Hello,

We make household cleaning goods: buckets, mop frames and sewn mop heads. We have our own plastics shop, cutting tables, sewing room and assembly benches. Our retailers now want a mini robot mop that wipes hard floors by itself, for people in small flats who won't set up an app. We plan 100,000 a year.

It has to pass under furniture with an 80 mm gap, so please keep it below 75 mm high. It should be no more than 300 mm across, mop included, and weigh under 800 g. There is one button on top and no remote control or base station. When it meets a wall or a chair leg, from whatever side, it must get away by itself. In half an hour it should wipe at least three quarters of an empty 3 by 3 m room.

The mop is used dry, or damp with about 30 g of water. It must come off by hand for washing, and we want to make the spares in our sewing room. Washing makes our textiles swell or mat by up to 1 mm in thickness, and the robot must still drive and wipe then.

One charge must last an hour. Charging is from any 5 V USB-C supply and must be done overnight, within eight hours.

People will lean on it and prod it: allow 100 N on the top and 50 N on the button. Water splashed on the top must not stop it. If it jams under a sofa it must make itself safe; IEC 60335-1 applies.

Our benches have screwdrivers, hand presses and soldering irons. We don't want any step where a fitter has to adjust something by feel.

Regards,
Product manager, floor care

**Design reasoning**

**What the room asks for**

A 3 by 3 m room is 9 m². A mop 225 mm wide at 0.2 m/s sweeps 0.045 m²/s, so a single perfect pass takes 200 s. Half an hour allows nine such passes. That should be enough for a machine that wanders, so I plan no map, only a reliable way of leaving walls and changing heading.

The obvious layout is two motors fixed in the body, one per wheel, with contact switches round the edge. Two small motors would fit in a 225 mm body. But the yarn fringe stands out 20 mm and touches the wall first, so a bumper would have to feel contact through soft wet yarn, on every side, with a moving gap all round for water to enter.

I choose one motor in a round carrier that swivels endlessly inside the body. The motor drives a two-wheel axle and, through a second gear path, turns the body on the carrier. In the open, the wheels hold their line and the mop rotates slowly about them, which also scrubs. When something holds the body, the same gears turn the carrier until the wheels point elsewhere. No sensor is involved.

**Keeping weight on the tyres**

Wheels fixed rigidly level with the mop's face would fail the washing requirement: a pad that swells by 1 mm lifts the tyres off the floor. So the body floats on the carrier by 1.5 mm each way. A stainless spring of 0.7 mm wire, 23.5 mm free and 10 mm fitted, gives 0.26 N/mm × 13.5 mm = 3.5 N. The electrical contact leaves add about 0.9 N.

I estimate the body with dry pad at 5.05 N and the carrier with its wheels at 1.64 N. The tyres then bear 4.4 + 1.6 = 6 N. The pad keeps about 0.7 N dry and 1 N damp.

Is that enough grip? Take a friction of 0.6 under the damp pad. It drags with 0.6 N and resists rotation with 0.6 N × 92 mm = 55 mN m. Over a track of 84 mm, one tyre must hold 0.3 + 55/84 = 0.96 N on its 3 N, a friction of about a third. Spring and leaves together change by 0.38 N/mm, so a pad 1 mm too thick raises the need to nearly 0.5. That is my thinnest margin, and what the tyres hold on a wet floor has still to be measured; if it is less, the carrier needs more weight.

**One worm, two gear paths**

The motor is a size 280 flat can, lying down with its shaft 26.5 mm above the floor. A single-start brass worm turns a 30-tooth acetal wheel on the axle: 3,600 rpm becomes 120 rpm, and 32 mm tyres give 0.2 m/s. The worm passes about 41%, so the rated 2.5 mN m becomes 2.5 × 30 × 0.41 = 31 mN m at the axle. Damp mopping needs about 24, steering included. Skidding at a wall needs an estimated 87, and the motor can give 11 × 30 × 0.41 = 135 on the cell.

The same worm turns a 24-tooth wheel whose 22-tooth pinion leads through two idlers to a double gear, and that runs in a 135-tooth internal ring. The ratio is 24 × 22/22 × 135/20 = 162, or 22 rpm. The body's corners, 123 mm from the centre, then move at 0.285 m/s, 1.4 times the wheel speed, so a body rolling along a wall turns the carrier away faster than the wheels press it in.

Someone will twist the body by hand. The ring is therefore held by four sprung pawls in the turntable's rim, meant to click past at about 0.4 N m. At that torque the fine teeth carry 0.4 × 20/135 / 0.0055 = 11 N. Acetal and PA6 alternate along the train, so no gear runs on its own material.

The worm pushes hard along its shaft: 140 mN m stalled, over the wheel's 7.5 mm radius, is 19 N. Both domed shaft ends bear in acetal thrust cups, so the motor's own bearings don't take it. The 3 mm stainless axle runs in two acetal bushes.

**Height, from the floor up**

The pivot stands on the carrier's deck, which has to pass over the motor, and this stack sets the height. The pivot screw's head ends at 59.2 mm. Add 1.5 mm for the body sinking on its float, 1.8 mm of air and a 2.5 mm cover, and the ridge is at 65 mm.

**Current across an endless joint**

Putting the cell in the carrier wouldn't avoid a rotating contact, because the button and the charging socket belong on the body. So cell and board stay in the body, and only the motor's two leads cross. Two tinned bronze leaves carry two copper-graphite brushes each, on a disc with two plated tracks. Each brush is rated 2 A and the wall current is 1.1 A, so one brush per track can carry it alone.

The cell is an 18650 of 1,200 mAh with its own protection board. Four plugs, no two alike, connect cell, socket, motor and buzzer to the control board, and moulded forks hold the leads in place. Every few seconds the controller eases the motor into reverse and throws it forward; the body's inertia then turns the carrier a few degrees, which spreads the path over the room.

**Making 100,000 a year**

This volume pays for a mould for every plastic piece. Housings are ABS with walls mostly near 2 mm and 0.7° of draft. The worm wheels have straight, thinned teeth, so they leave a plain two-plate mould. The worm is turned, the axle headed from drawn wire, the leaves stamped and the tyres pressed in natural rubber. Pile, sponge and backing are die-cut to one outline and sewn together with a bought fringe, which suits the customer's sewing room.

**Benches and washing day**

The carrier first gets its pins, and the track disc on top. Turned upside down, it takes the gears, motor with worm, axle with wheels, then two covers. Ring and turntable follow, held by one pivot screw. The chassis closes round this unit with eight guide balls. The lid, with board and button already in it, stands on its rear edge while the plugs go in. Pressed parts stop on a shoulder, a collar or the end of a blind hole, so nothing is set by feel. For service, the pad peels off its hook-and-loop patches and uncovers the four case screws.

**Against the brief**

- Height and width: met, 65 mm (66 with a swollen pad) and 266 mm over the fringe, or 286 mm from corner to corner.
- Mass: met. I aim at 600 g; adding up the pieces gives nearer 680 g.
- Controls: met, one button on top and no app, remote control or base station.
- Leaving walls: to be tested on real skirting and chair legs.
- Three quarters of the room: to be tested.
- Damp mop, and 1 mm of swelling or matting: the float has the travel for it, even with the 0.3 mm that stretching adds to the tyre's radius. Grip and motor load with a thick damp pad are to be tested, since its extra drag uses up the motor's rated torque, and so is wiping with a matted dry one, which then presses with less than 0.2 N; on a slippery floor the path will curl. A float spring a tenth too strong adds 0.35 N and could lift the matted pad, so a softer one, held to within a few per cent of the same fitted force, must be worked out before release.
- One hour: met. The cell holds 4.4 Wh. Mopping takes about 1.2 W, and even 4 W at a wall would last 1.1 hours.
- Charging: met, 1.2 Ah at 0.3 A is four hours plus the final taper.
- 100 N on top: cover, turntable and carrier are to be tested. If the pad carried nothing and someone leaned right over one wheel, that axle end would see 100 N × 6.7 mm / 1.53 mm³ = 440 MPa, so the drawn wire must be specified with a yield strength above that.
- 50 N on the button: to be tested at the switch. The nearer board screws take about 18 N each.
- Splashes: to be tested. The ledge under the cover is a gutter with drains, but water can pass round the button, and the board lies beneath it. The switch is therefore sealed to IP67, and the board comes from its maker soldered and lacquered on both faces, with the headers' mouths masked. The splash test must also show whether drips from the board harm the plugs or the slip ring's tracks.
- Jamming: to be tested. The controller backs out or stops after 2 s above 0.9 A, with a resettable fuse and a protector in the motor behind it.
- IEC 60335-1: not met yet, because the robot can fall down an open stair, as described below. The rest is to be tested.
- Mop off by hand, spares sewn in-house: met.
- Assembly without adjusting: met, though there are 31 screws to drive.

One weakness is still open: the worm locks the wheels, so turning one by force can damage the axle's worm wheel. That wheel needs a clutch that slips above the 140 mN m of a stall but before its teeth give; the model has none so far.

An open stair is the greater hazard: there is no drop sensor, so the robot will go over the edge and can hit someone below. Before release it needs floor sensors that look out over the yarn from all four sides of the body, because the mop covers the underside and any side can lead. They must make it back away in time, which is to be tested at a stair edge. Their places, windows, leads and inputs on the board have still to be worked out, and the model doesn't have them yet.

design.py (build123d, millimetres) builds the pieces and their assembly, and ends with product, the parts list, where each made piece names the folder of its shop programs. Its other words: bodies: what moves as one, the first standing still; joins: how the copies of a body hold; joints: a tree, each at 0 in the pose drawn; holds_by: the pair that keeps a setting, or hand, or load; stops: copies that meet at the end of a range; couples: gears, screws, belts and cables; followers: pushed along until they touch; rolls: how it runs on the floor; springs: their two ends; cables: drawn only; order: each copy with the way it comes from, and how far; show: about six seconds of the product at work; along: threaded on before the wire is fixed; limbs: a latch, tab or flap that bends as part of its piece; yearly: how many are made in a year; spec: the ratings, loads, sizes and flows of such a product; drives: what moves each axis; tools: tool points with their payload. Part 1 of 2:

FILE: design.py
"""Mini mop robot: a faceted body on a fringed pad, carried by a one-motor, two-wheel carrier that swivels inside it."""
import functools
import random
from math import acos, atan2, cos, degrees, dist, pi, radians, sin, tan

from build123d import *


# ---- mouldings and screws
WALL, RIB, DRAFT = 2, 1.2, 0.7
BOSS, PILOT, CLEAR = 6, 2.1, 2.9  # for 2.6 x 8 tapping screws
SMALL_BOSS, SMALL_PILOT, SMALL_CLEAR = 4.6, 1.75, 2.4  # for 2.2 x 6.5 tapping screws
PILOT_DEPTH, LEAD_IN = 7.5, 0.3
UP, DOWN = (Align.CENTER, Align.CENTER, Align.MIN), (Align.CENTER, Align.CENTER, Align.MAX)


def mirrored(x, y):
    return [(x, y), (-x, y), (-x, -y), (x, -y)]


def polar(radius, angle, centre=(0, 0)):
    return (centre[0] + radius * cos(radians(angle)), centre[1] + radius * sin(radians(angle)))


# ---- body
BODY, BODY_R = 225, 88
FLOOR_Z, SEAM_Z, BAND_Z, RIM_Z = 7, 42, 47, 56
BEVEL, BEVEL_BLEND = 9.5, 1.5
SIDE_STEP, SIDE_DRAFT, SIDE_WALL, FOOT_R = 0.6, 2, 2.2, 3
LIP_INSET, LIP_HIGH, LIP_PLAY = 1.5, 2.5, 0.15
NOTCH_Y, NOTCH_WIDE, NOTCH_DEEP = -4, 7, 2.5
LEDGE_Z, LEDGE_WIDE, FLOOR_RIB_STEP, FLOOR_RIB_HIGH = 49, 14, 45, 5
UPSTAND, DRAIN_D, LEDGE_DRAINS, FLOOR_DRAINS = 1.3, 3.5, mirrored(78, 58), mirrored(95, 46) + mirrored(46, 95)  # spills pass the cell and run out on to the pad
CASE_SCREWS, CASE_JOINT_Z = mirrored(68, 68), 38

# ---- top cover and controls
COVER_X, COVER_Y, COVER_END, COVER_SIDE = 95, 94, 54, 48
COVER_Z, COVER_GAP, FRONT_GAP = 57, 0.5, 1.3
COVER_WALL, COVER_SKIRT = 2.5, 2.5  # for a hand that leans on it
RIDGE_X, RIDGE_Y, RIDGE_HIGH, FACET_HOLLOW = 42, 43, 8, 4
COVER_SCREWS = mirrored(58, 80)
BUTTON_AT, BUTTON, BUTTON_R, BUTTON_Z, BUTTON_TRAVEL = (-26, -54), 13, 2.6, 61, 0.3
BORDER, BORDER_R, BORDER_Z, BORDER_SEAT_Z, BORDER_FLANGE = 20, 5.5, 60.6, 56, 1.5
DISH_Z, DISH_SLOPE = 58.4, 40
BUTTON_PLAY = 0.4  # over its flange, so that a high switch is never held down
BUTTON_RINGS = ((1.3, 2.4), (3.6, 4.9))  # inner and outer radius
LAMP_D, LAMP_PITCH, LAMP_Y = 1.8, 7.2, -39.5
LAMPS = [(BUTTON_AT[0] + k * LAMP_PITCH, LAMP_Y) for k in (-1, 0, 1)]
BUZZER_AT, PINHOLE_D = (40, 80), 1.5
PINHOLES = [polar(4, 40 + 120 * k, BUZZER_AT) for k in range(3)]
BUZZER_D, BUZZER_HIGH, BUZZER_Z = 12, 4, 50.5

# ---- control board
BOARD_X, BOARD_Y, BOARD_Z, BOARD_T = (-46, 20), (-75, -33), 48, 1.6
BOARD_TOP = BOARD_Z + BOARD_T
BOARD_SCREWS = [(x, y) for x in (BOARD_X[0] + 4, BOARD_X[1] - 4) for y in (BOARD_Y[0] + 4, BOARD_Y[1] - 4)]
BORDER_LEGS = [(BUTTON_AT[0] + x, BUTTON_AT[1] + y) for x, y in mirrored(9.4, 9.4)]
GUIDE_LEGS = [(BUTTON_AT[0] + side * 10.6, LAMP_Y) for side in (-1, 1)]
SWITCH_HIGH, SWITCH_BODY, SWITCH_PINS = 5, 3.5, mirrored(3.25, 2.25)
PLUG_Y = -70.5
SERIES = {"PH": (2, 1.9, 4.5, 6, 8, 0.75), "XH": (2.5, 2.4, 5.75, 7, 9.8, 1), "ZH": (1.5, 1.5, 3.5, 4.5, 6.5, 0.73)}  # JST: pitch, ends, depth, height, mated height, board hole
PLUGS = {"cell": (6, 3, "PH"), "charger": (-4, 2, "PH"), "motor": (-13, 2, "XH"), "buzzer": (-22, 2, "ZH")}  # x, poles, series: no two are alike

# ---- wheel drive
WHEEL_D, TYRE_WIDE, TRACK, RIM_D, TREAD_RIBS = 32, 10, 84, 26, 30
AXLE_D, AXLE_Z, AXLE_GRIP, SEAT_PLAY, KNURL_TIGHT = 3, WHEEL_D / 2, 8, 0.1, 0.03
AXLE_END_D, AXLE_SEAT_D, AXLE_COLLAR, AXLE_SLOT = 2.5, 3.4, (5, 1.2), 3.6  # each part passes freely over what lies before its seat
HUB_X, HUB_NOSE, SPOKES = 35.1, 1, 6
AXLE_BUSH, AXLE_BUSH_LONG, AXLE_BUSH_FLANGE, AXLE_BUSH_X = 5.4, 3, (8, 1), HUB_X - 1.3
RIDGE_OUT, RIDGE_WIDE, TYRE_KEY, TYRE_STRETCH = 1, 2.4, 3, 0.8
TYRE_Z = TRACK / 2 - TYRE_WIDE / 2 - HUB_X
FINE, COARSE, BACKLASH, WORM_BACKLASH = 0.5, 0.8, 0.06, 0.1
WORM_PD, WORM_Y, WORM_LONG, WORM_LEAD, WORM_GROOVE = 6, -5, 13, pi * FINE, 0.4
AXLE_TEETH, WORM_WHEEL_FACE, WORM_WHEEL_HUB = 30, 4, 6
SEAT_DROP = 0.08  # the weight keeps the axle at the top of its bushes, so these lie that much lower
MOTOR_Z = AXLE_Z + (WORM_PD + FINE * AXLE_TEETH) / 2
MOTOR_Y, MOTOR_D, MOTOR_FLATS, MOTOR_LONG, MOTOR_NOSE, SHAFT_D, SHAFT_LONG, TAG_X = -10, 24.2, 18.3, 30.5, 6.2, 2, 20.5, 7.5  # size 280 flat can
MOTOR_RIBS = (MOTOR_Y - 5, MOTOR_Y - MOTOR_LONG + 5)
SHAFT_TAIL, CUP, CUP_FLOOR, CUP_DEEP, CUP_PLAY = 4.5, 4.6, 1.5, 2, 0.15
CUPS = [(MOTOR_Y + SHAFT_LONG + CUP_PLAY + CUP_FLOOR, 1), (MOTOR_Y - MOTOR_LONG - SHAFT_TAIL - CUP_PLAY - CUP_FLOOR, -1)]  # y of each thrust cup's back, and the way that this back faces, away from the motor

# ---- steering train
STEER_TEETH, PINION_TEETH, SMALL_TEETH, LARGE_TEETH, DOUBLE_TEETH, RING_PINION_TEETH, RING_TEETH = 24, 22, 24, 42, 22, 20, 135
SWIVEL_RATIO = STEER_TEETH * DOUBLE_TEETH / PINION_TEETH * RING_TEETH / RING_PINION_TEETH
GEAR_Z, GEAR_FOOT, SPUR_Z, SPUR_FACE, LOWER_FACE, RING_FACE = 24, 0.4, 30, 4, 5, 6
PIN_D, PIN_LONG, PIN_Z, GEAR_BORE, GEAR_HUB, END_PLAY = 2, 18, 20, 2.2, 4.8, 0.2
RING_PLAY = 0.2  # driving pushes the carrier, and its pinion, so far toward the ring


def centres(a, b):
    return FINE * (a + b) / 2


def bearing(a, b):
    return degrees(atan2(b[1] - a[1], b[0] - a[0]))


STEER_AT = (-(WORM_PD + FINE * STEER_TEETH) / 2, 4.5)
SMALL_AT = polar(centres(PINION_TEETH, SMALL_TEETH), 90, STEER_AT)
DOUBLE_AT = (0, COARSE * (RING_TEETH - RING_PINION_TEETH) / 2 - RING_PLAY)
LARGE_SPAN, DOUBLE_SPAN, IDLER_SPAN = centres(SMALL_TEETH, LARGE_TEETH), centres(LARGE_TEETH, DOUBLE_TEETH), dist(SMALL_AT, DOUBLE_AT)
LARGE_AT = polar(LARGE_SPAN, bearing(SMALL_AT, DOUBLE_AT) - degrees(acos((LARGE_SPAN ** 2 + IDLER_SPAN ** 2 - DOUBLE_SPAN ** 2) / (2 * LARGE_SPAN * IDLER_SPAN))), SMALL_AT)
GEAR_PINS = [STEER_AT, SMALL_AT, LARGE_AT, DOUBLE_AT]

# ---- carrier, turntable and slip ring
SKIRT_R, SKIRT_Z, STEP_Z, DRUM_R, DECK_Z = 57.6, 4, 22, 52.2, 39
BOX_X, BOX_WALL, BOX_END, BAY_X, SUMP_X, PINION_WINDOW = 16, 1.8, 48, 12.3, 4.4, 20
BOX_SCREWS, DISC_SCREWS, WELL_FLOOR, DISC_T = mirrored(16, 29), mirrored(27, 25), 1.6, 1.6
FLOAT = 1.5  # the body rises or sinks so far on the carrier, as the pad swells or mats
SPRING_D, SPRING_WIRE, SPRING_COILS, SPRING_FITTED, SPRING_FREE = 11.8, 0.7, 6, 10, 23.5  # 0.26 N/mm, 3.5 N as fitted
SPRING_SEAT, SPRING_SEAT_HIGH = 15, 1.5
POST_D, POST_FLAT, THRUST_Z = 6.8, 2.8, DECK_Z + FLOAT
BUSH_D, BUSH_BORE, BUSH_FLANGE, FLANGE_Z = 10, 7, 13, DECK_Z + SPRING_FITTED
HUB_Z, HUB_TOP = FLANGE_Z + 1.5, FLANGE_Z + 5.5
WASHER_T, PIVOT_PILOT, POST_TOP = 0.8, 2.3, HUB_TOP + FLOAT
TABLE_Z, TABLE_R, RING_R, RING_SEAT_Z = 45.5, 57.5, 61, GEAR_Z + RING_FACE + 0.2
RING_SEAT_R = RING_R + 0.35  # the pawls centre the ring in this play
PAWL_TURNS, PAWL_FROM, PAWL_TO, NOSE_TURN, NOSE_D, NOSE_DEEP, RING_NOTCHES = range(0, 360, 90), 8, 32, 10, 3, 0.9, 24
EAR_R, EAR_TURNS, TABLE_RIB_TURNS = 69, range(45, 360, 90), range(30, 360, 60)
TABLE_SCREWS = [polar(EAR_R, turn) for turn in EAR_TURNS]
OPENING_R, COLLAR_Z, BALL_D, BALL_SEAT_Z = SKIRT_R + 0.9, 15, 5, 9.9
BALLS = [polar(SKIRT_R + BALL_D / 2 + 0.1, 22.5 + 45 * k) for k in range(8)]
TRACK_DISC_D, TRACK_DISC_HOLE, TRACK_DISC_T, TRACK_RADII, TRACK_WIDE = 60, SPRING_SEAT + 0.3, 0.8, (14, 20), 4
TRACK_SCREWS, TRACK_LEADS = [(24, 12), (-24, 12)], [(19, -19), (-19, -19)]
BRUSH_D, BRUSH_HIGH, BRUSH_PEG, BRUSH_Y = 3, 2.5, 1.2, 1.8
LEAF_T, LEAF_WIDE, LEAF_SLIT, LEAF_SLOPE, LEAF_BEND, LEAF_FOOT, LEAF_PRELOAD = 0.2, 6, (1.2, 21), 17, 1, 1.8, 16  # 0.2 N on each brush
LEAF_Z, LEAF_FOOT_Z, LEAF_SCREW, LEAF_PEG, LEAF_EYE, LEAF_END = 49, DECK_Z + TRACK_DISC_T + BRUSH_HIGH, 28, 32.5, 36.5, 38.5
LEAF_HOLES = [(LEAF_SCREW, SMALL_CLEAR), (LEAF_PEG, 1.6), (LEAF_EYE, 1.2)]
LEAVES = [(TRACK_RADII[1], 0), (TRACK_RADII[0], 180)]  # radius and bearing of each foot

# ---- cell and charging socket
CELL_X, CELL_D, CELL_LONG, CELL_Z = 85, 18.6, 68, 22.3  # protected 18650 with tabs and sleeve
STRAP_SPAN, STRAP_WIDE, STRAP_Z = 30, 10, 22
STRAP_SCREWS = [(CELL_X + side * STRAP_SPAN / 2, 0) for side in (-1, 1)]
FOAM, SADDLE_Y, SADDLE_WIDE = (12, 30, 3), 22, 24
SOCKET_Y, SOCKET_HIGH, SOCKET_NECK = -18, 7, (12, 5.4)
SOCKET_X, SOCKET_Z, SOCKET_GROOVE, SOCKET_DEEP = 112, SEAM_Z - SOCKET_HIGH / 2, 2.7, 9

# ---- forks that pinch the leads: x, y and the bearing of the slot
LEAD_D, FORK_GAP, FORK_PIN, FORK_HIGH = 1.2, 1.15, 2.8, 13
COVER_FORKS, CHASSIS_FORKS, TABLE_FORKS = [(50, 35, 270), (50, -35, 270)], [(66, -52, 230)], [(46, -21, 245), (-46, -21, 262)]

# ---- pad
PILE_T, SPONGE_T, BACKING_T, PAD_INSET, PAD_HOLE = 2, 3, 1, 2, 128
PAD_T = PILE_T + SPONGE_T + BACKING_T
PATCH, PATCH_T, PATCH_R, QUARTERS = (50, 20), 1.5, 85, range(0, 360, 90)
PATCH_SEAT_Z = PAD_T + 2 * PATCH_T
BINDING_OUT, BINDING_Z, STITCHES, FRINGE_REACH, TUFT_D = 4.5, 9, 44, 20.5, 3.2
TUFT_ROWS = [(50, 2.6, 1, 1.7), (44, 4.8, 0.92, 3.3), (38, 6.4, 0.68, 5)]  # tufts a quarter, root height, share of the reach, tip height; single fibres are gathered into tufts


# ---------------------------------------------------------------- features that many pieces share
def lean(height, angle=DRAFT):
    return abs(height) * tan(radians(angle))


def rounded(width, radius, z, at=(0, 0), length=None):
    with BuildSketch(Plane(origin=(*at, z))) as section:
        RectangleRounded(width, length or width, radius)
    return section.sketch


def plan(inset, z):
    """The body's outline, set in by inset."""
    return rounded(BODY - 2 * inset, BODY_R - inset, z)


def octagon_corners():
    half = [(COVER_END, -COVER_Y), (COVER_X, -COVER_SIDE), (COVER_X, COVER_SIDE), (COVER_END, COVER_Y)]
    return half + [(-x, -y) for x, y in half]


def octagon(inset, z):
    """The cover's outline, set in by inset."""
    with BuildSketch(Plane.XY.offset(z)) as section:
        Polygon(*octagon_corners(), align=None)
        if inset:
            offset(amount=-inset, kind=Kind.INTERSECTION)
    return section.sketch


def recess(out, z):
    """The outline of the cover's recess, set out by out. Ahead of the notches the seam is wider."""
    wider = FRONT_GAP - COVER_GAP
    half = [(COVER_END, -COVER_Y), (COVER_X, -COVER_SIDE), (COVER_X, NOTCH_Y), (COVER_X + wider, NOTCH_Y), (COVER_X + wider, COVER_SIDE), (COVER_END + wider / 2, COVER_Y)]
    with BuildSketch(Plane.XY.offset(z)) as section:
        Polygon(*half, *[(-x, y) for x, y in reversed(half)], align=None)
        offset(amount=COVER_GAP + out, kind=Kind.INTERSECTION)
    return section.sketch


def cones(points, z0, d0, z1, d1, mode=Mode.ADD):
    (z0, d0), (z1, d1) = sorted([(z0, d0), (z1, d1)])
    with Locations(*[(x, y, (z0 + z1) / 2) for x, y in points]):
        if d0 == d1:
            Cylinder(d0 / 2, z1 - z0, mode=mode)
        else:
            Cone(d0 / 2, d1 / 2, z1 - z0, mode=mode)


def bosses(points, root, tip, d, mode=Mode.ADD):
    """Round posts, d across at the tip and drafted toward the root; subtracted, they are cored holes."""
    cones(points, root, d + 2 * lean(tip - root), tip, d, mode)


def bores(points, mouth, floor, d, lead=LEAD_IN):
    """Straight pin holes with a lead-in at the mouth."""
    cones(points, mouth, d, floor, d, Mode.SUBTRACT)
    if lead:
        cones(points, mouth, d + 2 * lead, mouth + (lead if floor > mouth else -lead), d, Mode.SUBTRACT)


def pilots(points, mouth, floor, d):
    """Drafted holes for tapping screws and pin ends, d across at half depth."""
    taper = lean(floor - mouth, 0.55)
    cones(points, mouth, d + taper, floor, d - taper, Mode.SUBTRACT)
    cones(points, mouth, d + taper + 2 * LEAD_IN, mouth + (LEAD_IN if floor > mouth else -LEAD_IN), d, Mode.SUBTRACT)


def block(xs, ys, root, tip, mode=Mode.ADD, turn=0, draft=DRAFT):
    """A rib or pocket that spans xs and ys at its tip and is drafted toward its root, turned about the z axis."""
    sections = []
    for z, more in ((root, 2 * lean(tip - root, draft)), (tip, 0)):
        with BuildSketch(Plane.XY.offset(z).rotated((0, 0, turn))) as section:
            with Locations((sum(xs) / 2, sum(ys) / 2)):
                Rectangle(abs(xs[1] - xs[0]) + more, abs(ys[1] - ys[0]) + more)
        sections.append(section.sketch)
    loft(sections, ruled=True, mode=mode)


def forks(places, root, tip, mode=Mode.ADD):
    bosses([polar((FORK_GAP + FORK_PIN) / 2, turn + side, (x, y)) for x, y, turn in places for side in (-90, 90)], root, tip, FORK_PIN, mode)


def about(middle, width):
    return (middle - width / 2, middle + width / 2)


def profile(points, plane=Plane.XZ):
    """A closed section; a third number rounds that corner."""
    with BuildSketch(plane) as section:
        Polygon(*[point[:2] for point in points], align=None)
        for x, y, radius in (point for point in points if len(point) > 2):
            fillet(section.vertices().sort_by_distance((x, y, 0))[0], radius)
    return section.sketch


def tooth_outline(module, teeth, z, thinned=BACKLASH, tip=1.0, root=1.3):
    """A 20 degree involute gear with one tooth on +x."""
    pitch = module * teeth / 2
    base, top, bottom = pitch * cos(radians(20)), pitch + tip * module, pitch - root * module
    involute = lambda r: tan(acos(min(base / r, 1))) - acos(min(base / r, 1))
    half = lambda r: degrees((pi * module / 2 - thinned) / (2 * pitch) + involute(pitch) - involute(r))
    at = lambda r, angle: Vector(*polar(r, angle), z)
    fillet_top = bottom + 0.2 * module
    flank, step, edges = (max(base, fillet_top), pitch, top), 360 / teeth, []
    for middle in (k * step for k in range(teeth)):
        rise, fall = ([at(r, middle + side * half(r)) for r in flank] for side in (-1, 1))
        foot, heel, following = (at(fillet_top, middle + angle) for angle in (-half(fillet_top), half(fillet_top), step - half(fillet_top)))
        edges += [Edge.make_three_point_arc(*rise), Edge.make_line(rise[2], fall[2]), Edge.make_three_point_arc(*fall[::-1]), Edge.make_three_point_arc(heel, at(bottom, middle + step / 2), following)]
        if base > fillet_top:
            edges += [Edge.make_line(foot, rise[0]), Edge.make_line(fall[0], heel)]
    return Face(Wire(edges))


# ---------------------------------------------------------------- the skin
def facet_z(x, y):
    """Height of the twisted facet that carries the button."""
    up = 0
    for _ in range(8):
        across = (x / (COVER_END + up * (RIDGE_X - COVER_END)) + 1) / 2
        up = (y + COVER_Y) / (COVER_Y + RIDGE_Y * (1 - 2 * across))
    return round(COVER_Z + up * RIDGE_HIGH - 9 * FACET_HOLLOW * across * (1 - across) * up ** 2 * (1 - up), 1)


@functools.cache
def cover_skin():
    """Two twisted facets sweep up to the diagonal ridge; two hollow ones fall from the creases to the flanks."""
    corners = [Vector(x, y, COVER_Z) for x, y in octagon_corners()]
    faces = []
    for side, (near, flank_near, flank_far, far, opposite) in ((1, corners[:4] + corners[7:]), (-1, corners[4:] + corners[3:4])):
        peak, other = (Vector(s * RIDGE_X, -s * RIDGE_Y, COVER_Z + RIDGE_HIGH) for s in (side, -side))
        rails = [(opposite + (near - opposite) * (i / 3), other + (peak - other) * (i / 3)) for i in range(4)]
        net = [[low + (high - low) * (j / 3) - Vector(0, 0, FACET_HOLLOW * (0 < i < 3 and j == 2)) for j in range(4)] for i, (low, high) in enumerate(rails)]
        faces.append(Face.make_bezier_surface(net))
        hollow = []
        for crease, edge in ((peak + (far - peak) * f, flank_near + (flank_far - flank_near) * (f * 1.4)) for f in (0.05, 0.35, 0.65)):
            hollow += [crease + (edge - crease) * t - Vector(0, 0, (crease.Z - COVER_Z) * (1 - t - (1 - t) ** 3)) for t in (0.3, 0.6)]
        faces.append(Face.make_surface(Wire.make_polygon([near, flank_near, flank_far, far, peak]), surface_points=hollow))
    low = LEDGE_Z - 2 * WALL
    feet = [min(octagon(-lean(COVER_Z - low), low).vertices(), key=lambda v: (Vector(v) - c).length).center() for c in corners]
    faces += [Face(Wire.make_polygon([corners[k - 1], feet[k - 1], feet[k], corners[k]])) for k in range(8)]
    return Solid(Shell([*faces, Face(Wire.make_polygon(feet))])).fix()


def button_opening(mode):
    """It opens into a dished bevel round the border."""
    top, neck = COVER_Z + RIDGE_HIGH, lean(DISH_Z - BORDER_SEAT_Z)
    steps = ((BORDER_SEAT_Z, 0), (DISH_Z, neck), (top, neck + lean(top - DISH_Z, DISH_SLOPE)))
    loft([rounded(BORDER + 0.4 + 2 * more, BORDER_R + 0.2 + more, z, BUTTON_AT) for z, more in steps], ruled=True, mode=mode)


def make_top_cover():
    top, low = COVER_Z + RIDGE_HIGH, LEDGE_Z - 1
    with BuildPart() as room:
        add(cover_skin().moved(Location((0, 0, -COVER_WALL))))
        loft([octagon(COVER_SKIRT - lean(top - low), low), octagon(COVER_SKIRT, top)], ruled=True, mode=Mode.INTERSECT)
        bosses(COVER_SCREWS, top, LEDGE_Z, BOSS - 0.6, Mode.SUBTRACT)
        bosses(BOARD_SCREWS, top, BOARD_TOP, SMALL_BOSS, Mode.SUBTRACT)
        loft([rounded(BORDER + 3.4 + 2 * more, BORDER_R + 1.7 + more, z, BUTTON_AT) for z, more in ((BORDER_SEAT_Z, 0), (top, lean(top - BORDER_SEAT_Z)))], ruled=True, mode=Mode.SUBTRACT)
        # seat and sound chamber of the buzzer
        bosses([BUZZER_AT], top, BUZZER_Z + 1, BUZZER_D + 2 * RIB + 0.2, Mode.SUBTRACT)
        forks(COVER_FORKS, top, LEDGE_Z + 2, Mode.SUBTRACT)
    with BuildPart() as cover:
        add(cover_skin())
        split(bisect_by=Plane.XY.offset(LEDGE_Z))
        add(room.part, mode=Mode.SUBTRACT)
        button_opening(Mode.SUBTRACT)
        bores([BUZZER_AT], BUZZER_Z + 1, BUZZER_Z + BUZZER_HIGH, BUZZER_D + 0.1)
        bores([BUZZER_AT], BUZZER_Z + BUZZER_HIGH, COVER_Z - 1.3, BUZZER_D - 1, 0)
        bores(PINHOLES, BUZZER_Z + BUZZER_HIGH, top, PINHOLE_D, 0)
        bores(LAMPS, BORDER_SEAT_Z, top, LAMP_D + 0.2, 0)
        pilots(COVER_SCREWS, LEDGE_Z, COVER_Z - 1.4, PILOT)
        for at in BOARD_SCREWS:
            pilots([at], BOARD_TOP, facet_z(*at) - WALL, SMALL_PILOT)
    return cover.part


def notch(side, drop=0):
    """The V that crosses the rim on one flank and dies out down the bevel."""
    sections = []
    for x, z in ((COVER_X - 1, RIM_Z - NOTCH_DEEP), (BODY / 2 - BEVEL - 1, RIM_Z - NOTCH_DEEP), (BODY / 2, BAND_Z + 0.4)):
        high = 5 + drop
        wide = high * NOTCH_WIDE / NOTCH_DEEP / 2
        sections.append(profile([(NOTCH_Y, z - drop), (NOTCH_Y + wide, z - drop + high), (NOTCH_Y - wide, z - drop + high)], Plane.YZ.offset(side * x)))
    return sections


def shell_outside():
    return [plan(0, SEAM_Z), plan(0.1, BAND_Z), plan(BEVEL, RIM_Z)]


def make_upper_shell():
    rebate, rebate_z, under = LIP_INSET - LIP_PLAY, SEAM_Z + LIP_HIGH + 0.2, RIM_Z - WALL
    with BuildPart() as room:
        loft([plan(2.3, rebate_z), plan(2.35, BAND_Z - 0.6), plan(BEVEL + 0.8, under)], ruled=True)
        loft([plan(rebate - 0.05, SEAM_Z), plan(rebate, rebate_z)], ruled=True)
        for side in (-1, 1):
            loft(notch(side, 2.4), ruled=True, mode=Mode.SUBTRACT)
        loft([recess(1.6, LEDGE_Z - WALL), recess(1.6 + lean(RIM_Z - LEDGE_Z + WALL), RIM_Z)], ruled=True, mode=Mode.SUBTRACT)
    with BuildPart() as shell:
        loft(shell_outside(), ruled=True)
        fillet([edge for level in shell.edges().group_by(Axis.Z)[2::2] for edge in level], BEVEL_BLEND)
        add(room.part, mode=Mode.SUBTRACT)
        for side in (-1, 1):
            loft(notch(side), ruled=True, mode=Mode.SUBTRACT)
        loft([recess(-lean(RIM_Z - LEDGE_Z), LEDGE_Z), recess(0, RIM_Z)], ruled=True, mode=Mode.SUBTRACT)
        # the ledge is a gutter: an upstand along its inner edge, and four drains
        loft([octagon(LEDGE_WIDE - RIB - 0.05, LEDGE_Z), octagon(LEDGE_WIDE - RIB, LEDGE_Z + UPSTAND)], ruled=True)
        loft([octagon(LEDGE_WIDE, LEDGE_Z - WALL), octagon(LEDGE_WIDE + 0.05, LEDGE_Z), octagon(LEDGE_WIDE, LEDGE_Z + UPSTAND)], ruled=True, mode=Mode.SUBTRACT)
        bores(LEDGE_DRAINS, LEDGE_Z - WALL, LEDGE_Z, DRAIN_D, 0)
        bosses(CASE_SCREWS, LEDGE_Z - WALL, CASE_JOINT_Z, BOSS)
        pilots(CASE_SCREWS, CASE_JOINT_Z, CASE_JOINT_Z + PILOT_DEPTH, PILOT)
        bores(COVER_SCREWS, LEDGE_Z - WALL, LEDGE_Z, CLEAR, 0)
    return shell.part


def side_inset(z):
    return SIDE_STEP + lean(SEAM_Z - z, SIDE_DRAFT)


@functools.cache
def tub(inset=0.0, rise=0.0, top=SEAM_Z, foot=FOOT_R):
    """The lower body as a solid, or the room inside it."""
    with BuildPart() as solid:
        loft([plan(side_inset(z) + inset, z) for z in (FLOOR_Z + rise, top)], ruled=True)
        fillet(solid.edges().group_by(Axis.Z)[0], foot)
    return solid.part


def screw_wells(mode):
    bosses(CASE_SCREWS, FLOOR_Z, CASE_JOINT_Z - WALL, 6.4, mode)


def make_chassis():
    floor, lip_z = FLOOR_Z + WALL, SEAM_Z + LIP_HIGH
    with BuildPart() as ribs:
        for turn in range(FLOOR_RIB_STEP, 360, FLOOR_RIB_STEP):
            block((OPENING_R + 1, BODY), about(0, RIB), floor, floor + FLOOR_RIB_HIGH, turn=turn)
        for side in (-1, 1):  # shelf of the charging socket
            block((SOCKET_X - SOCKET_GROOVE - SOCKET_DEEP + 1, BODY), about(SOCKET_Y + side * 4, 1), floor, SOCKET_Z - SOCKET_HIGH / 2)
        add(tub(1, 1), mode=Mode.INTERSECT)
    with BuildPart() as cradle:  # 19 x 69 bay of the 18650 cell
        for side in (-1, 1):
            block(about(CELL_X, SADDLE_WIDE), about(side * SADDLE_Y, RIB), floor + 1, CELL_Z - 1)
        with Locations((CELL_X, 0, CELL_Z)):
            Cylinder(CELL_D / 2 + 0.2, CELL_LONG, rotation=(90, 0, 0), mode=Mode.SUBTRACT)
        for side in (-1, 1):
            block(about(CELL_X, 16), about(side * (CELL_LONG / 2 + 0.5 + WALL / 2), WALL), floor, CELL_Z - 2)
    with BuildPart() as chassis:
        add(tub())
        loft([plan(LIP_INSET, SEAM_Z), plan(LIP_INSET + 0.1, lip_z)], ruled=True)
        add(tub(SIDE_WALL, WALL, lip_z, FOOT_R - WALL), mode=Mode.SUBTRACT)
        for turn in QUARTERS:  # the floor steps up over each hook patch
            block(about(PATCH_R, PATCH[1] + 1 + 2 * WALL), about(0, PATCH[0] + 1 + 2 * WALL), floor, PATCH_SEAT_Z + WALL, turn=turn, draft=10)
        add(ribs.part)
        add(cradle.part)
        # collar round the carrier, with eight ball pockets
        bosses([(0, 0)], floor, COLLAR_Z, 2 * (OPENING_R + WALL))
        bosses(BALLS, floor, COLLAR_Z, BALL_D + 3.4)
        cones([(0, 0)], FLOOR_Z, 2 * OPENING_R, COLLAR_Z, 2 * (OPENING_R + lean(COLLAR_Z - FLOOR_Z)), Mode.SUBTRACT)
        bosses(BALLS, COLLAR_Z, BALL_SEAT_Z, BALL_D + 0.3, Mode.SUBTRACT)
        bosses(TABLE_SCREWS, floor, GEAR_Z, BOSS - 0.6)
        pilots(TABLE_SCREWS, GEAR_Z, GEAR_Z - PILOT_DEPTH, PILOT)
        bosses(TABLE_SCREWS, FLOOR_Z, GEAR_Z - PILOT_DEPTH - 1.5, 2.8, Mode.SUBTRACT)
        bosses(STRAP_SCREWS, floor, STRAP_Z, BOSS - 0.6)
        pilots(STRAP_SCREWS, STRAP_Z, floor + WALL, PILOT)
        forks(CHASSIS_FORKS, floor, floor + FORK_HIGH)
        bosses(CASE_SCREWS, floor, CASE_JOINT_Z, 9.8)
        screw_wells(Mode.SUBTRACT)
        bores(CASE_SCREWS, CASE_JOINT_Z - WALL, CASE_JOINT_Z, CLEAR, 0)
        block(about(SOCKET_X, 8), about(SOCKET_Y, SOCKET_NECK[0] + 0.2), lip_z, SOCKET_Z - SOCKET_NECK[1] / 2, Mode.SUBTRACT, draft=3)
        for turn in QUARTERS:  # seats of the hook patches
            block(about(PATCH_R, PATCH[1] + 1), about(0, PATCH[0] + 1), FLOOR_Z, PATCH_SEAT_Z, Mode.SUBTRACT, turn, 10)
        bores(FLOOR_DRAINS, FLOOR_Z, floor, DRAIN_D, 0)
    return chassis.part


def make_button():
    """Its origin is the tip of its stem, which rests on the switch."""
    rest = BOARD_TOP + SWITCH_HIGH
    top, flange, skin = BUTTON_Z - rest, BORDER_SEAT_Z - BORDER_FLANGE - BUTTON_PLAY - rest, 1.4
    with BuildPart() as button:
        loft([rounded(BUTTON + 2 * lean(top), BUTTON_R, flange), rounded(BUTTON, BUTTON_R - lean(top), top)], ruled=True)
        fillet(button.edges().group_by(Axis.Z)[-1], 0.5)
        extrude(rounded(BUTTON + 2.6, BUTTON_R + 1.3, flange), -RIB)
        loft([rounded(BUTTON - 2 * skin + 0.2, 1.3, flange - RIB), rounded(BUTTON - 2 * skin, 1.2, top - skin)], ruled=True, mode=Mode.SUBTRACT)
        bosses([(0, 0)], top - skin, 0, 2)
        for inner, outer in BUTTON_RINGS:  # two raised rings for the fingertip
            revolve(profile([(inner, top), (outer, top), (outer - 0.25, top + 0.3), (inner + 0.25, top + 0.3)]), Axis.Z)
    return button.part


def make_button_border():
    flange, bore = BORDER_SEAT_Z - BORDER_FLANGE, BUTTON + 0.55
    with BuildPart() as border:
        loft([rounded(BORDER, BORDER_R, BORDER_SEAT_Z), rounded(BORDER - 0.2, BORDER_R - 0.1, BORDER_Z)], ruled=True)
        fillet(border.edges().group_by(Axis.Z)[-1], 0.9)
        extrude(rounded(BORDER + 3, 3, flange), BORDER_FLANGE)
        loft([rounded(bore + 0.16, BUTTON_R + 0.28, flange), rounded(bore, BUTTON_R + 0.2, BORDER_Z)], ruled=True, mode=Mode.SUBTRACT)
        bosses([(x - BUTTON_AT[0], y - BUTTON_AT[1]) for x, y in BORDER_LEGS], flange, BOARD_TOP, 2.2)
    return border.part


def make_light_guide():
    bar = BORDER_SEAT_Z - BORDER_FLANGE
    with BuildPart() as guide:
        extrude(rounded(dist(*GUIDE_LEGS) + 3.4, 1, bar, LAMPS[1], 3.6), BORDER_FLANGE)
        bosses(GUIDE_LEGS, bar, BOARD_TOP, 1.8)
        bosses(LAMPS, bar, BOARD_TOP + 1.8, 2.4)
        for at in LAMPS:
            shoulder = facet_z(*at) - COVER_WALL - 0.3
            bosses([at], BORDER_SEAT_Z, shoulder, 3)
            bosses([at], shoulder, facet_z(*at), LAMP_D)
    return guide.part


# ---------------------------------------------------------------- the pad
def make_pad_layer(thickness):
    with BuildPart() as layer:
        extrude(plan(PAD_INSET, 0), thickness)
        Cylinder(PAD_HOLE / 2, 3 * thickness, mode=Mode.SUBTRACT)
    return layer.part


def make_pad_pile():
    return make_pad_layer(PILE_T)


def make_pad_sponge():
    return make_pad_layer(SPONGE_T)


def make_pad_backing():
    return make_pad_layer(BACKING_T)


def make_patch():
    with BuildPart() as patch:
        extrude(rounded(PATCH[1], 3, 0, length=PATCH[0]), PATCH_T)
    return patch.part


def on_edge(share, out, z):
    """A point out from the body's outline, share of the way round one quarter of it, and the bearing of the outward normal there."""
    straight, arc = BODY / 2 - BODY_R, (BODY_R + FRINGE_REACH / 2) * pi / 2
    run = share * (2 * straight + arc)
    turn = min(max((run - straight) / arc, 0), 1) * 90
    return Vector(*polar(BODY_R + out, turn, (min(2 * straight + arc - run, straight), min(run, straight))), z), turn


def make_fringe():
    """A quarter of the yarn trimming: its overlocked heading, the dense root of the yarn, and three rows of tufts that droop to the floor."""
    top, straight, chance = PAD_T, BODY / 2 - BODY_R, random.Random(1)
    outline = [(-PAD_INSET, 0.2), (FRINGE_REACH - 4, 0.2), (FRINGE_REACH - 4.5, 2.4), (BINDING_OUT + 0.3, 6.8), (BINDING_OUT - 0.3, BINDING_Z - 0.7), (BINDING_OUT - 2, BINDING_Z),
               (-1, BINDING_Z), (-PAD_INSET, top + 0.7), (-PAD_INSET - 3, top + 0.7), (-PAD_INSET - 3, top), (-PAD_INSET, top)]
    with BuildPart() as fringe:
        with BuildLine() as path:
            Line((BODY / 2, 0), (BODY / 2, straight))
            CenterArc((straight, straight), BODY_R, 0, 90)
            Line((straight, BODY / 2), (0, BODY / 2))
        sweep(profile([(BODY / 2 + out, z) for out, z in outline]), path.wire())
        for waves, (count, root_z, reach, tip_z) in enumerate(TUFT_ROWS, 4):
            tufts = []
            for k in range(count):
                root, turn = on_edge((k + 0.5) / count, BINDING_OUT - 2, root_z)
                sway = 9 * sin(waves * pi * (k + 0.5) / count) + chance.uniform(-1.5, 1.5)
                tip = Vector(*polar(FRINGE_REACH * reach * chance.uniform(0.88, 1) - BINDING_OUT + 2, turn + sway, (root.X, root.Y)), tip_z + chance.uniform(0, 0.9))
                tufts.append(Solid.make_cone(TUFT_D / 2, TUFT_D / 2 - 0.35, (tip - root).length, Plane(root, z_dir=tip - root)))
            add(tufts)
        stitches = (on_edge((k + 0.5) / STITCHES, -0.4, BINDING_Z - 0.35) for k in range(STITCHES))
        add([Solid.make_cylinder(0.7, BINDING_OUT - 0.5, Plane(root, z_dir=(*polar(1, turn + 12), -0.08))) for root, turn in stitches])
    return fringe.part


# ---------------------------------------------------------------- the drive, all
def carrier_outside():
    """Half section of the carrier's skirt, step and drum."""
    return [(SKIRT_R, SKIRT_Z), (SKIRT_R - lean(STEP_Z - SKIRT_Z), STEP_Z), (DRUM_R, STEP_Z), (DRUM_R - lean(DECK_Z - STEP_Z), DECK_Z), (0, DECK_Z)]


def carrier_corings(mode):
    bosses(BOX_SCREWS + DISC_SCREWS, DECK_Z, AXLE_Z + PILOT_DEPTH + 1.5, 3, mode)


def post_section(z, play=0):
    """The drafted post at height z; its flat keeps the pivot bush from turning on the spring."""
    taper = lean(z - THRUST_Z, 0.55)
    with BuildSketch(Plane.XY.offset(z)) as section:
        Circle(POST_D / 2 + play - taper)
        with Locations((POST_FLAT + play - taper, 0)):
            Rectangle(POST_D, POST_D, align=(Align.MIN, Align.CENTER), mode=Mode.SUBTRACT)
    return section.sketch


def make_carrier():
    under, step_under, back = DECK_Z - WALL, STEP_Z - WALL, MOTOR_Y - MOTOR_LONG
    skirt_in = SKIRT_R - WALL - lean(step_under - SKIRT_Z)
    bush_foot, bush_top = about(AXLE_Z - SEAT_DROP, AXLE_BUSH)
    cup_foot, cup_top = about(MOTOR_Z, CUP)
    with BuildPart() as walls:
        for side in (-1, 1):
            block((side * BOX_X, side * (BOX_X + BOX_WALL)), (MOTOR_Y, BOX_END), under, AXLE_Z, draft=0.55)
            block((side * BAY_X, side * (BAY_X + 1.4)), (back - 1.9, MOTOR_Y + 1), under, AXLE_Z, draft=0.55)
            block((side * (TAG_X + 2), side * (BAY_X + 1)), (back - 1.9, back - 0.3), under, AXLE_Z, draft=0.55)
        block(about(0, 2 * BOX_X + 2), (MOTOR_Y + 0.2, MOTOR_Y + 1.7), under, AXLE_Z, draft=0.55)
        nose = MOTOR_NOSE / 2 + 0.05
        with BuildSketch(Plane.XZ.offset(-MOTOR_Y)) as slot:
            with Locations((0, MOTOR_Z)):
                Circle(nose)
            Polygon((-nose, MOTOR_Z), (-nose - 0.4, AXLE_Z), (nose + 0.4, AXLE_Z), (nose, MOTOR_Z), align=None)
        extrude(slot.sketch, 3, both=True, mode=Mode.SUBTRACT)
        with Locations((0, 0, AXLE_Z)):
            Cylinder(AXLE_SLOT / 2, TRACK, rotation=(0, 90, 0), mode=Mode.SUBTRACT)
        for side in (-1, 1):  # a forked wall beside each wheel takes its bush
            block((side * (AXLE_BUSH_X - 1.8), side * (AXLE_BUSH_X - 0.1)), about(0, 18), under, bush_foot, draft=0.55)
            block((side * (BOX_X + 1), side * (AXLE_BUSH_X - 1)), about(0, RIB), under, STEP_Z, draft=0.55)
            block(about(side * AXLE_BUSH_X, 6), about(0, AXLE_BUSH + 0.05), bush_foot, bush_top, Mode.SUBTRACT)
            block(about(side * AXLE_BUSH_X, 6), about(0, AXLE_BUSH), bush_foot, bush_foot + 0.6, Mode.SUBTRACT, draft=40)
        for y, way in CUPS:  # each thrust cup lies in the corner into which the worm's forces push it
            reach = (y - way * (CUP_FLOOR + CUP_DEEP), y + way)
            block((-1.5, BOX_X + 1 if way > 0 else CUP / 2 + 1.6), (y + way * 0.05, y + way * 1.7), under, cup_foot, draft=0.55)
            block(about(0, RIB), reach, under, cup_top, draft=0.55)
            block((CUP / 2 + 0.05, CUP / 2 + 0.05 + RIB), reach, under, cup_foot + 0.5, draft=0.55)
        block(about(0, RIB), (CUPS[1][0] - 1, 1 - DRUM_R), under, cup_foot + 0.5, draft=0.55)
    with BuildPart() as carrier:
        revolve(profile(carrier_outside()[2:] + [(0, under), (DRUM_R - WALL - lean(under - step_under), under, 1), (DRUM_R - WALL, step_under), (skirt_in, step_under), (skirt_in, STEP_Z)]), Axis.Z)
        block(about(0, PINION_WINDOW), (DOUBLE_AT[1] - 2, SKIRT_R), step_under, under, Mode.SUBTRACT, draft=3)  # window of the ring pinion
        revolve(profile(carrier_outside()[:2] + [(skirt_in - lean(WALL), STEP_Z), (SKIRT_R - WALL, SKIRT_Z)]), Axis.Z)
        add(walls.part)
        for y in MOTOR_RIBS:
            block(about(0, 2 * BAY_X + 1), about(y, RIB), under, MOTOR_Z + MOTOR_FLATS / 2)
        bosses(GEAR_PINS, under, SPUR_Z + SPUR_FACE + END_PLAY, GEAR_HUB + 0.4)
        bores(GEAR_PINS, SPUR_Z + SPUR_FACE + END_PLAY, PIN_Z + PIN_LONG, PIN_D - KNURL_TIGHT, 0.2)
        bosses(BOX_SCREWS + DISC_SCREWS, under, AXLE_Z, BOSS - 0.4)
        for at in DISC_SCREWS:
            block((dist(at, (0, 0)), DRUM_R - 1), about(0, RIB), under, GEAR_Z + 2, turn=bearing((0, 0), at))
        pilots(BOX_SCREWS + DISC_SCREWS, AXLE_Z, AXLE_Z + PILOT_DEPTH, PILOT)
        carrier_corings(Mode.SUBTRACT)
        bosses(TRACK_SCREWS, under, DECK_Z - 7.5, SMALL_BOSS)
        pilots(TRACK_SCREWS, DECK_Z, DECK_Z - 6.5, SMALL_PILOT)
        bores(TRACK_LEADS, under, DECK_Z, 4, 0)
        # seat of the float spring, which also centres the track disc
        revolve(profile([(SPRING_D / 2 + 0.25, DECK_Z), (SPRING_SEAT / 2, DECK_Z), (SPRING_SEAT / 2 - 0.1, DECK_Z + SPRING_SEAT_HIGH), (SPRING_D / 2 + 0.45, DECK_Z + SPRING_SEAT_HIGH)]), Axis.Z)
        loft([post_section(DECK_Z), post_section(POST_TOP - LEAD_IN), post_section(POST_TOP, -LEAD_IN)], ruled=True)
        pilots([(0, 0)], POST_TOP, POST_TOP - 10, PIVOT_PILOT)
        bosses([(0, 0)], under, POST_TOP - 11.5, 2.6, Mode.SUBTRACT)
    return carrier.part


def make_motor_cover():
    under, back, sump = AXLE_Z - WALL, MOTOR_Y - MOTOR_LONG, FINE * (AXLE_TEETH + 2) / 2 + 0.6
    across, level = Axis((0, 0, AXLE_Z), (1, 0, 0)), Plane((0, 0, AXLE_Z))
    with BuildPart() as cover:
        with BuildSketch(Plane.XY.offset(under)) as plate:
            with Locations((0, (MOTOR_Y + BOX_END + 3) / 2)):
                RectangleRounded(2 * (BOX_X + BOX_WALL), BOX_END + 3 - MOTOR_Y, 3)
            with Locations((0, (MOTOR_Y + back) / 2)):
                RectangleRounded(2 * BAY_X + 2.8, MOTOR_LONG + 3.8, 1)
            with Locations(*BOX_SCREWS):
                Circle(BOSS / 2 + 1)
        extrude(plate.sketch, WALL)
        end, slot, trough = BOX_X + BOX_WALL, AXLE_SLOT / 2, AXLE_SLOT / 2 + 1.4
        revolve(profile([(-end, 0), (0.6 - end, trough), (-SUMP_X - 2.2, trough), (-SUMP_X - 0.7, sump + RIB), (SUMP_X + 0.7, sump + RIB), (SUMP_X + 2.2, trough), (end - 0.6, trough), (end, 0)], level), across, -180)
        revolve(profile([(-end, 0), (-end, slot), (-SUMP_X - 0.8, slot), (-SUMP_X + 0.6, sump), (SUMP_X - 0.6, sump), (SUMP_X + 0.8, slot), (end, slot), (end, 0)], level), across, mode=Mode.SUBTRACT)
        for y in MOTOR_RIBS:
            block(about(0, 16), about(y, RIB), AXLE_Z, MOTOR_Z - MOTOR_FLATS / 2)
        bosses(GEAR_PINS, AXLE_Z, GEAR_Z - END_PLAY, GEAR_HUB)
        pilots(GEAR_PINS, GEAR_Z - END_PLAY, PIN_Z - 0.1, PIN_D + 0.08)
        bosses(GEAR_PINS, under, PIN_Z - 1.6, 2.2, Mode.SUBTRACT)
        bores(BOX_SCREWS, under, AXLE_Z, CLEAR, 0)
    return cover.part


def disc_wells(mode):
    bosses(DISC_SCREWS, SKIRT_Z, AXLE_Z - WELL_FLOOR, 5.8, mode)


def make_bottom_disc():
    top, shield = SKIRT_Z + DISC_T, SKIRT_Z + 6
    with BuildPart() as disc:
        bosses([(0, 0)], SKIRT_Z, top, 2 * (SKIRT_R - WALL - 0.25))
        for side in (-1, 1):  # wheel slots, with shields against hair, and a rib that holds each axle bush up in its fork
            slot = about(side * (TRACK / 2 - 0.5), TYRE_WIDE + 3)
            block((slot[0] - RIB, slot[1] + RIB), about(0, WHEEL_D + 2 * RIB), top, shield)
            block((side * (AXLE_BUSH_X - AXLE_BUSH_LONG), side * (AXLE_BUSH_X + 0.5)), about(0, RIB), top, shield - 0.5)
            block((side * (AXLE_BUSH_X - AXLE_BUSH_LONG - 1), side * (AXLE_BUSH_X - 1.2)), about(0, RIB + 0.2), top, AXLE_Z - SEAT_DROP - AXLE_BUSH / 2)
            block(slot, about(0, WHEEL_D), shield, SKIRT_Z, Mode.SUBTRACT)
        bosses(DISC_SCREWS, top, AXLE_Z, 9)
        disc_wells(Mode.SUBTRACT)
        bores(DISC_SCREWS, AXLE_Z - WELL_FLOOR, AXLE_Z, CLEAR, 0)
    return disc.part


def make_axle_bush():
    """Square, so that it can't turn in its fork; its origin lies on the flange's inner face, and the wheel's hub runs on the outer."""
    flange, thick = AXLE_BUSH_FLANGE
    with BuildPart() as bush:
        extrude(rounded(AXLE_BUSH, 1, 0), -AXLE_BUSH_LONG)
        Cylinder(flange / 2, thick, align=UP)
        bores([(0, 0)], -AXLE_BUSH_LONG, thick, AXLE_D + 2 * SEAT_PLAY)
    return bush.part


def make_thrust_cup():
    """The domed end of the motor's shaft bears on its floor; its origin is the middle of its back."""
    with BuildPart() as cup:
        loft([rounded(CUP, 0.8, 0), rounded(CUP - 0.1, 0.8, CUP_FLOOR + CUP_DEEP)], ruled=True)
        bores([(0, 0)], CUP_FLOOR + CUP_DEEP, CUP_FLOOR, SHAFT_D + 2 * SEAT_PLAY, 0.2)
    return cup.part


def noses(turns, more=0, foot=GEAR_Z, mode=Mode.ADD):
    """The rounded noses of the pawls or, a little larger, the ring's notches."""
    places = [polar(RING_R - NOSE_DEEP + NOSE_D / 2, NOSE_TURN + turn) for turn in turns]
    cones(places, foot, NOSE_D + more - 2 * lean(RING_SEAT_Z - foot), RING_SEAT_Z + WALL, NOSE_D + more + 2 * lean(WALL), mode)


def pawl_slots(mode):
    """They free four arms of the turntable's rim."""
    inner, outer, top = RING_R - 2.2, RING_SEAT_R, RING_SEAT_Z + WALL
    for turn in PAWL_TURNS:
        section = profile([(inner, RING_SEAT_Z - 1), (outer, RING_SEAT_Z - 1), (outer, top), (inner, top)], Plane.XZ.rotated((0, 0, turn + PAWL_FROM - 1)))
        revolve(section, Axis.Z, PAWL_TO - PAWL_FROM + 1, mode=mode)
        block((inner - 0.3, outer + WALL + 1), (-1.5, 0), GEAR_Z, top, mode, turn + PAWL_FROM)


def make_turntable():
    """Its tower stands on the pivot bush. Four pawls in its rim hold the ring gear, and let it click on at about 0.4 N m."""
    under, seat, shoulder = TABLE_Z - WALL, RING_SEAT_Z, RING_SEAT_Z + WALL
    hub, tower, rim = BUSH_D / 2 + WALL, BUSH_FLANGE / 2 + 0.8, RING_SEAT_R
    with BuildPart() as table:
        revolve(profile([(0, HUB_Z), (tower, HUB_Z, 0.5), (tower + lean(HUB_Z - under), under), (TABLE_R - WALL, under, 1), (TABLE_R - WALL + lean(under - seat), seat), (rim, seat), (rim + lean(RING_FACE), GEAR_Z + 0.5), (rim + 0.5, GEAR_Z),
                         (rim + WALL + lean(shoulder - GEAR_Z), GEAR_Z), (rim + WALL, shoulder), (TABLE_R + lean(TABLE_Z - shoulder), shoulder, 0.5), (TABLE_R, TABLE_Z, 0.8),
                         (tower + WALL, TABLE_Z), (tower + WALL - lean(HUB_Z + WALL - TABLE_Z), HUB_Z + WALL, 1), (hub + 0.1, HUB_Z + WALL), (hub, HUB_TOP), (0, HUB_TOP)]), Axis.Z)
        pawl_slots(Mode.SUBTRACT)
        noses(PAWL_TURNS)
        for turn in EAR_TURNS:
            block((rim + 1, EAR_R), about(0, 9), GEAR_Z, GEAR_Z + WALL, turn=turn)
        cones(TABLE_SCREWS, GEAR_Z, 9.4, GEAR_Z + WALL, 9.3)
        bosses(TABLE_SCREWS, GEAR_Z, GEAR_Z - 1.5, 8.4)
        bores(TABLE_SCREWS, GEAR_Z - 1.5, GEAR_Z, BOSS - 0.4)
        bores(TABLE_SCREWS, GEAR_Z, GEAR_Z + WALL, CLEAR, 0)
        for turn in TABLE_RIB_TURNS:
            block((tower + 1, TABLE_R - 1), about(0, RIB), TABLE_Z, TABLE_Z + 1, turn=turn)
            block((tower + 1, 28), about(0, RIB - 0.1), TABLE_Z + 1, LEAF_Z, turn=turn)
        bores([(0, 0)], HUB_Z, HUB_TOP, BUSH_D + 0.15)
        forks(TABLE_FORKS, TABLE_Z, LEAF_Z + 2.5)
        for radius, turn in LEAVES:
            block((radius - 3, radius + 19), about(0, LEAF_WIDE + 2), under, TABLE_Z, Mode.SUBTRACT, turn)
            block((radius + LEAF_SCREW + 1.5, radius + LEAF_PEG + 1.5), about(0, 2), TABLE_Z, LEAF_Z, turn=turn)
            screw = [polar(radius + LEAF_SCREW, turn)]
            bosses(screw, TABLE_Z, LEAF_Z, SMALL_BOSS + 0.4)
            bosses(screw, under, LEAF_Z - 7.9, SMALL_BOSS)
            pilots(screw, LEAF_Z, LEAF_Z - 6.9, SMALL_PILOT)
            bosses([polar(radius + LEAF_PEG, turn)], LEAF_Z, LEAF_Z + 1.2, 1.4)
    return table.part

def make_ring_gear():
    """A tooth gap lies on +x, and the teeth are chamfered where the pinion enters.
    Its skirt stands on the chassis's collar and shuts the balls' pockets; the notches round it take the turntable's pawls."""
    top, back, mouth = GEAR_Z + RING_FACE, COARSE * (RING_TEETH / 2 + 1.25) + 2.1, COARSE * (RING_TEETH / 2 - 2)
    with BuildPart() as ring:
        revolve(profile([(mouth, GEAR_Z + 0.8), (COARSE * RING_TEETH / 2 + 0.4, GEAR_Z), (back, GEAR_Z), (back + 0.1, top - WALL, 0.5), (RING_R - WALL, top - WALL, 0.5), (RING_R - WALL + lean(top - COLLAR_Z), COLLAR_Z),
                         (RING_R + lean(top - COLLAR_Z), COLLAR_Z), (RING_R, top - LEAD_IN), (RING_R - LEAD_IN, top), (mouth, top)]), Axis.Z)
        extrude(tooth_outline(COARSE, RING_TEETH, GEAR_Z, -2 * BACKLASH, 1.25, 1), RING_FACE, dir=(0, 0, 1), mode=Mode.SUBTRACT)
        noses([360 * k / RING_NOTCHES for k in range(RING_NOTCHES)], 0.04, GEAR_Z - 0.5, Mode.SUBTRACT)
    return ring.part


def make_pivot_bush():
    """It slides on the post. The float spring pushes its flange up, and the turntable turns on that flange; its ends are the float's stops."""
    sleeve, play = BUSH_D / 2, (BUSH_BORE - POST_D) / 2
    with BuildPart() as bush:
        revolve(profile([(0, THRUST_Z), (sleeve - LEAD_IN, THRUST_Z), (sleeve, THRUST_Z + 0.5), (sleeve + lean(FLANGE_Z - THRUST_Z), FLANGE_Z), (BUSH_FLANGE / 2, FLANGE_Z), (BUSH_FLANGE / 2 - 0.05, HUB_Z),
                         (sleeve, HUB_Z), (sleeve, HUB_TOP - 0.5), (sleeve - LEAD_IN, HUB_TOP), (0, HUB_TOP)]), Axis.Z)
        loft([post_section(THRUST_Z, play + LEAD_IN), post_section(THRUST_Z + LEAD_IN, play), post_section(HUB_TOP, play)], ruled=True, mode=Mode.SUBTRACT)
    return bush.part


def make_float_spring():
    """Its coils are drawn as a tube of the fitted length."""
    with BuildPart() as spring:
        Cylinder(SPRING_D / 2, SPRING_FITTED, align=UP)
        Hole(SPRING_D / 2 - SPRING_WIRE)
    return spring.part


def pin_gear(fine_teeth, fine_from, lower=None):
    """A gear that turns on a pin, its origin at the foot of its hub. lower: module, teeth and face of a second gear on that foot."""
    top = SPUR_Z + SPUR_FACE - GEAR_Z
    with BuildPart() as gear:
        extrude(tooth_outline(FINE, fine_teeth, fine_from), top - fine_from, dir=(0, 0, 1))
        if lower:
            module, teeth, face = lower
            extrude(tooth_outline(module, teeth, GEAR_FOOT), face, dir=(0, 0, 1))
            cones([(0, 0)], 0, GEAR_HUB - 0.2, GEAR_FOOT, GEAR_HUB)
            room = module * (teeth - 2.5) - 2.6
            revolve(profile([(GEAR_HUB / 2, GEAR_FOOT), (room / 2, GEAR_FOOT), (room / 2 - 0.1, face - 1, 0.5), (GEAR_HUB / 2 + 0.1, face - 1, 0.5)]), Axis.Z, mode=Mode.SUBTRACT)
            room = FINE * (fine_teeth - 2.5) - 2.6
            revolve(profile([(GEAR_HUB / 2, top), (room / 2, top), (room / 2 - 0.05, fine_from + 1.4, 0.4), (GEAR_HUB / 2 + 0.05, fine_from + 1.4, 0.4)]), Axis.Z, mode=Mode.SUBTRACT)
        else:
            bosses([(0, 0)], fine_from, 0, GEAR_HUB)
            room = FINE * (fine_teeth - 2.5) - 2.6
            revolve(profile([(GEAR_HUB / 2 + 0.3, fine_from), (room / 2, fine_from), (room / 2 - 0.1, top - 1.8, 0.4), (GEAR_HUB / 2 + 0.4, top - 1.8, 0.4)]), Axis.Z, mode=Mode.SUBTRACT)
        bores([(0, 0)], 0, top, GEAR_BORE, 0.2)
    return gear.part


def make_steering_worm_wheel():
    return pin_gear(PINION_TEETH, GEAR_FOOT + LOWER_FACE, (FINE, STEER_TEETH, LOWER_FACE))


def make_small_idler():
    return pin_gear(SMALL_TEETH, SPUR_Z - GEAR_Z)


def make_large_idler():
    return pin_gear(LARGE_TEETH, SPUR_Z - GEAR_Z)


def make_double_gear():
    return pin_gear(DOUBLE_TEETH, GEAR_FOOT + LOWER_FACE, (COARSE, RING_PINION_TEETH, LOWER_FACE))


def make_axle_worm_wheel():
    """Its teeth are straight, for a two-plate mould, and thinned further for the slope of the worm's thread."""
    face, hub = WORM_WHEEL_FACE / 2, WORM_WHEEL_HUB / 2
    with BuildPart() as wheel:
        extrude(tooth_outline(FINE, AXLE_TEETH, -face, WORM_BACKLASH), 2 * face, dir=(0, 0, 1))
        for side in (-1, 1):
            bosses([(0, 0)], side * face, side * hub, 2 * AXLE_SEAT_D)
            revolve(profile([(3.7, side * face), (5.5, side * face), (5.4, side * 0.9, 0.5), (3.8, side * 0.9, 0.5)]), Axis.Z, mode=Mode.SUBTRACT)
        bores([(0, 0)], hub, -hub, AXLE_SEAT_D - KNURL_TIGHT)
    return wheel.part


def make_worm():
    """Single start, right hand; its groove crosses +x at z = 0 and at each lead."""
    tip, root = WORM_PD / 2 + FINE, WORM_PD / 2 - 1.25 * FINE
    mouth = WORM_GROOVE / 2 + (tip + 0.1 - root) * tan(radians(20))
    with BuildPart() as groove:
        with BuildLine() as turn:
            Helix(WORM_LEAD, WORM_LEAD, WORM_PD / 2)
        sweep(profile([(root, -WORM_GROOVE / 2), (tip + 0.1, -mouth), (tip + 0.1, mouth), (root, WORM_GROOVE / 2)]), turn.wire(), is_frenet=True)
    with BuildPart() as worm:
        Cylinder(tip, WORM_LONG, rotation=(0, 0, 45), align=(Align.CENTER, Align.CENTER, Align.MIN))
        chamfer(worm.edges().filter_by(GeomType.CIRCLE), LEAD_IN)
        for k in range(-1, int(WORM_LONG / WORM_LEAD) + 2):
            add(groove.part.moved(Location((0, 0, k * WORM_LEAD))), mode=Mode.SUBTRACT)
        bores([(0, 0)], 0, WORM_LONG, SHAFT_D)
    return worm.part


def axle_outline(collar_d=AXLE_COLLAR[0], thick=AXLE_COLLAR[1]):
    """Radius and place along the axle, from end to end: a hub's seat, the worm wheel's seat, the collar that stops that wheel, and the other hub's seat."""
    end, tip, journal, seat, hub = HUB_X + AXLE_GRIP, AXLE_END_D / 2, AXLE_D / 2, AXLE_SEAT_D / 2, WORM_WHEEL_HUB / 2
    collar = collar_d / 2
    outer = [(journal, HUB_X - 0.4), (tip, HUB_X + 0.2), (tip, end - LEAD_IN), (tip - LEAD_IN, end), (0, end)]
    return [(r, -z) for r, z in reversed(outer)] + [(journal, -hub - 0.5), (seat, -hub), (seat, hub), (collar, hub), (collar, hub + thick), (journal, hub + thick)] + outer


def make_axle():
    """Knurled under the worm wheel and both hubs."""
    with BuildPart() as axle:
        revolve(profile(axle_outline()), Axis.Z)
    return axle.part


def make_gear_pin():
    """Knurled at its upper end, where the carrier grips it."""
    with BuildPart() as pin:
        Cylinder(PIN_D / 2, PIN_LONG, align=(Align.CENTER, Align.CENTER, Align.MIN))
        chamfer(pin.edges().filter_by(GeomType.CIRCLE), 0.2)
    return pin.part


def make_wheel_hub():
    """Its origin is the middle of the nose that faces the gearbox. The ridge round its rim holds the tyre sideways, and the ridge's notches drive it."""
    rim, top, web = RIM_D / 2, TYRE_Z + TYRE_WIDE, HUB_NOSE + 1.6
    near, far = about(TYRE_Z + TYRE_WIDE / 2, RIDGE_WIDE)
    with BuildPart() as hub:
        revolve(profile([(0, 0), (2.7, 0), (3, HUB_NOSE), (rim - 0.4, HUB_NOSE), (rim - 0.06, HUB_NOSE + 0.4), (rim, near), (rim + RIDGE_OUT, near), (rim + RIDGE_OUT - 0.05, far), (rim, far),
                         (rim - 0.06, top - 0.4), (rim - 0.4, top), (rim - 1.7, top), (rim - 1.85, web, 0.6), (3.05, web, 0.6), (2.9, AXLE_GRIP + 1.5), (0, AXLE_GRIP + 1.5)]), Axis.Z)
        for turn in range(0, 360, 360 // SPOKES):
            block((2, rim - 1), about(0, 1), web, AXLE_GRIP + 0.5, turn=turn)
            block((rim + 0.05, rim + 2 * RIDGE_OUT), about(0, TYRE_KEY), far, near, Mode.SUBTRACT, turn)
        bores([(0, 0)], 0, AXLE_GRIP, AXLE_END_D - KNURL_TIGHT)
    return hub.part


def make_tyre():
    """Its bore is drawn as moulded, 3% under the rim that it is stretched on; the float takes up the 0.3 that this adds to its radius."""
    with BuildPart() as tyre:
        with BuildSketch():
            Circle(WHEEL_D / 2)
            with PolarLocations(WHEEL_D / 2, TREAD_RIBS, 180 / TREAD_RIBS):
                Rectangle(1.6, 1.3, mode=Mode.SUBTRACT)
            Circle((RIM_D - TYRE_STRETCH) / 2, mode=Mode.SUBTRACT)
        extrude(amount=TYRE_WIDE)
        with BuildSketch(Plane.XY.offset(TYRE_WIDE / 2)):
            Circle(RIM_D / 2 + RIDGE_OUT)
            with PolarLocations(RIM_D / 2, SPOKES):
                Rectangle(3 * RIDGE_OUT, TYRE_KEY - 0.1, mode=Mode.SUBTRACT)
        extrude(amount=RIDGE_WIDE / 2, both=True, mode=Mode.SUBTRACT)
    return tyre.part
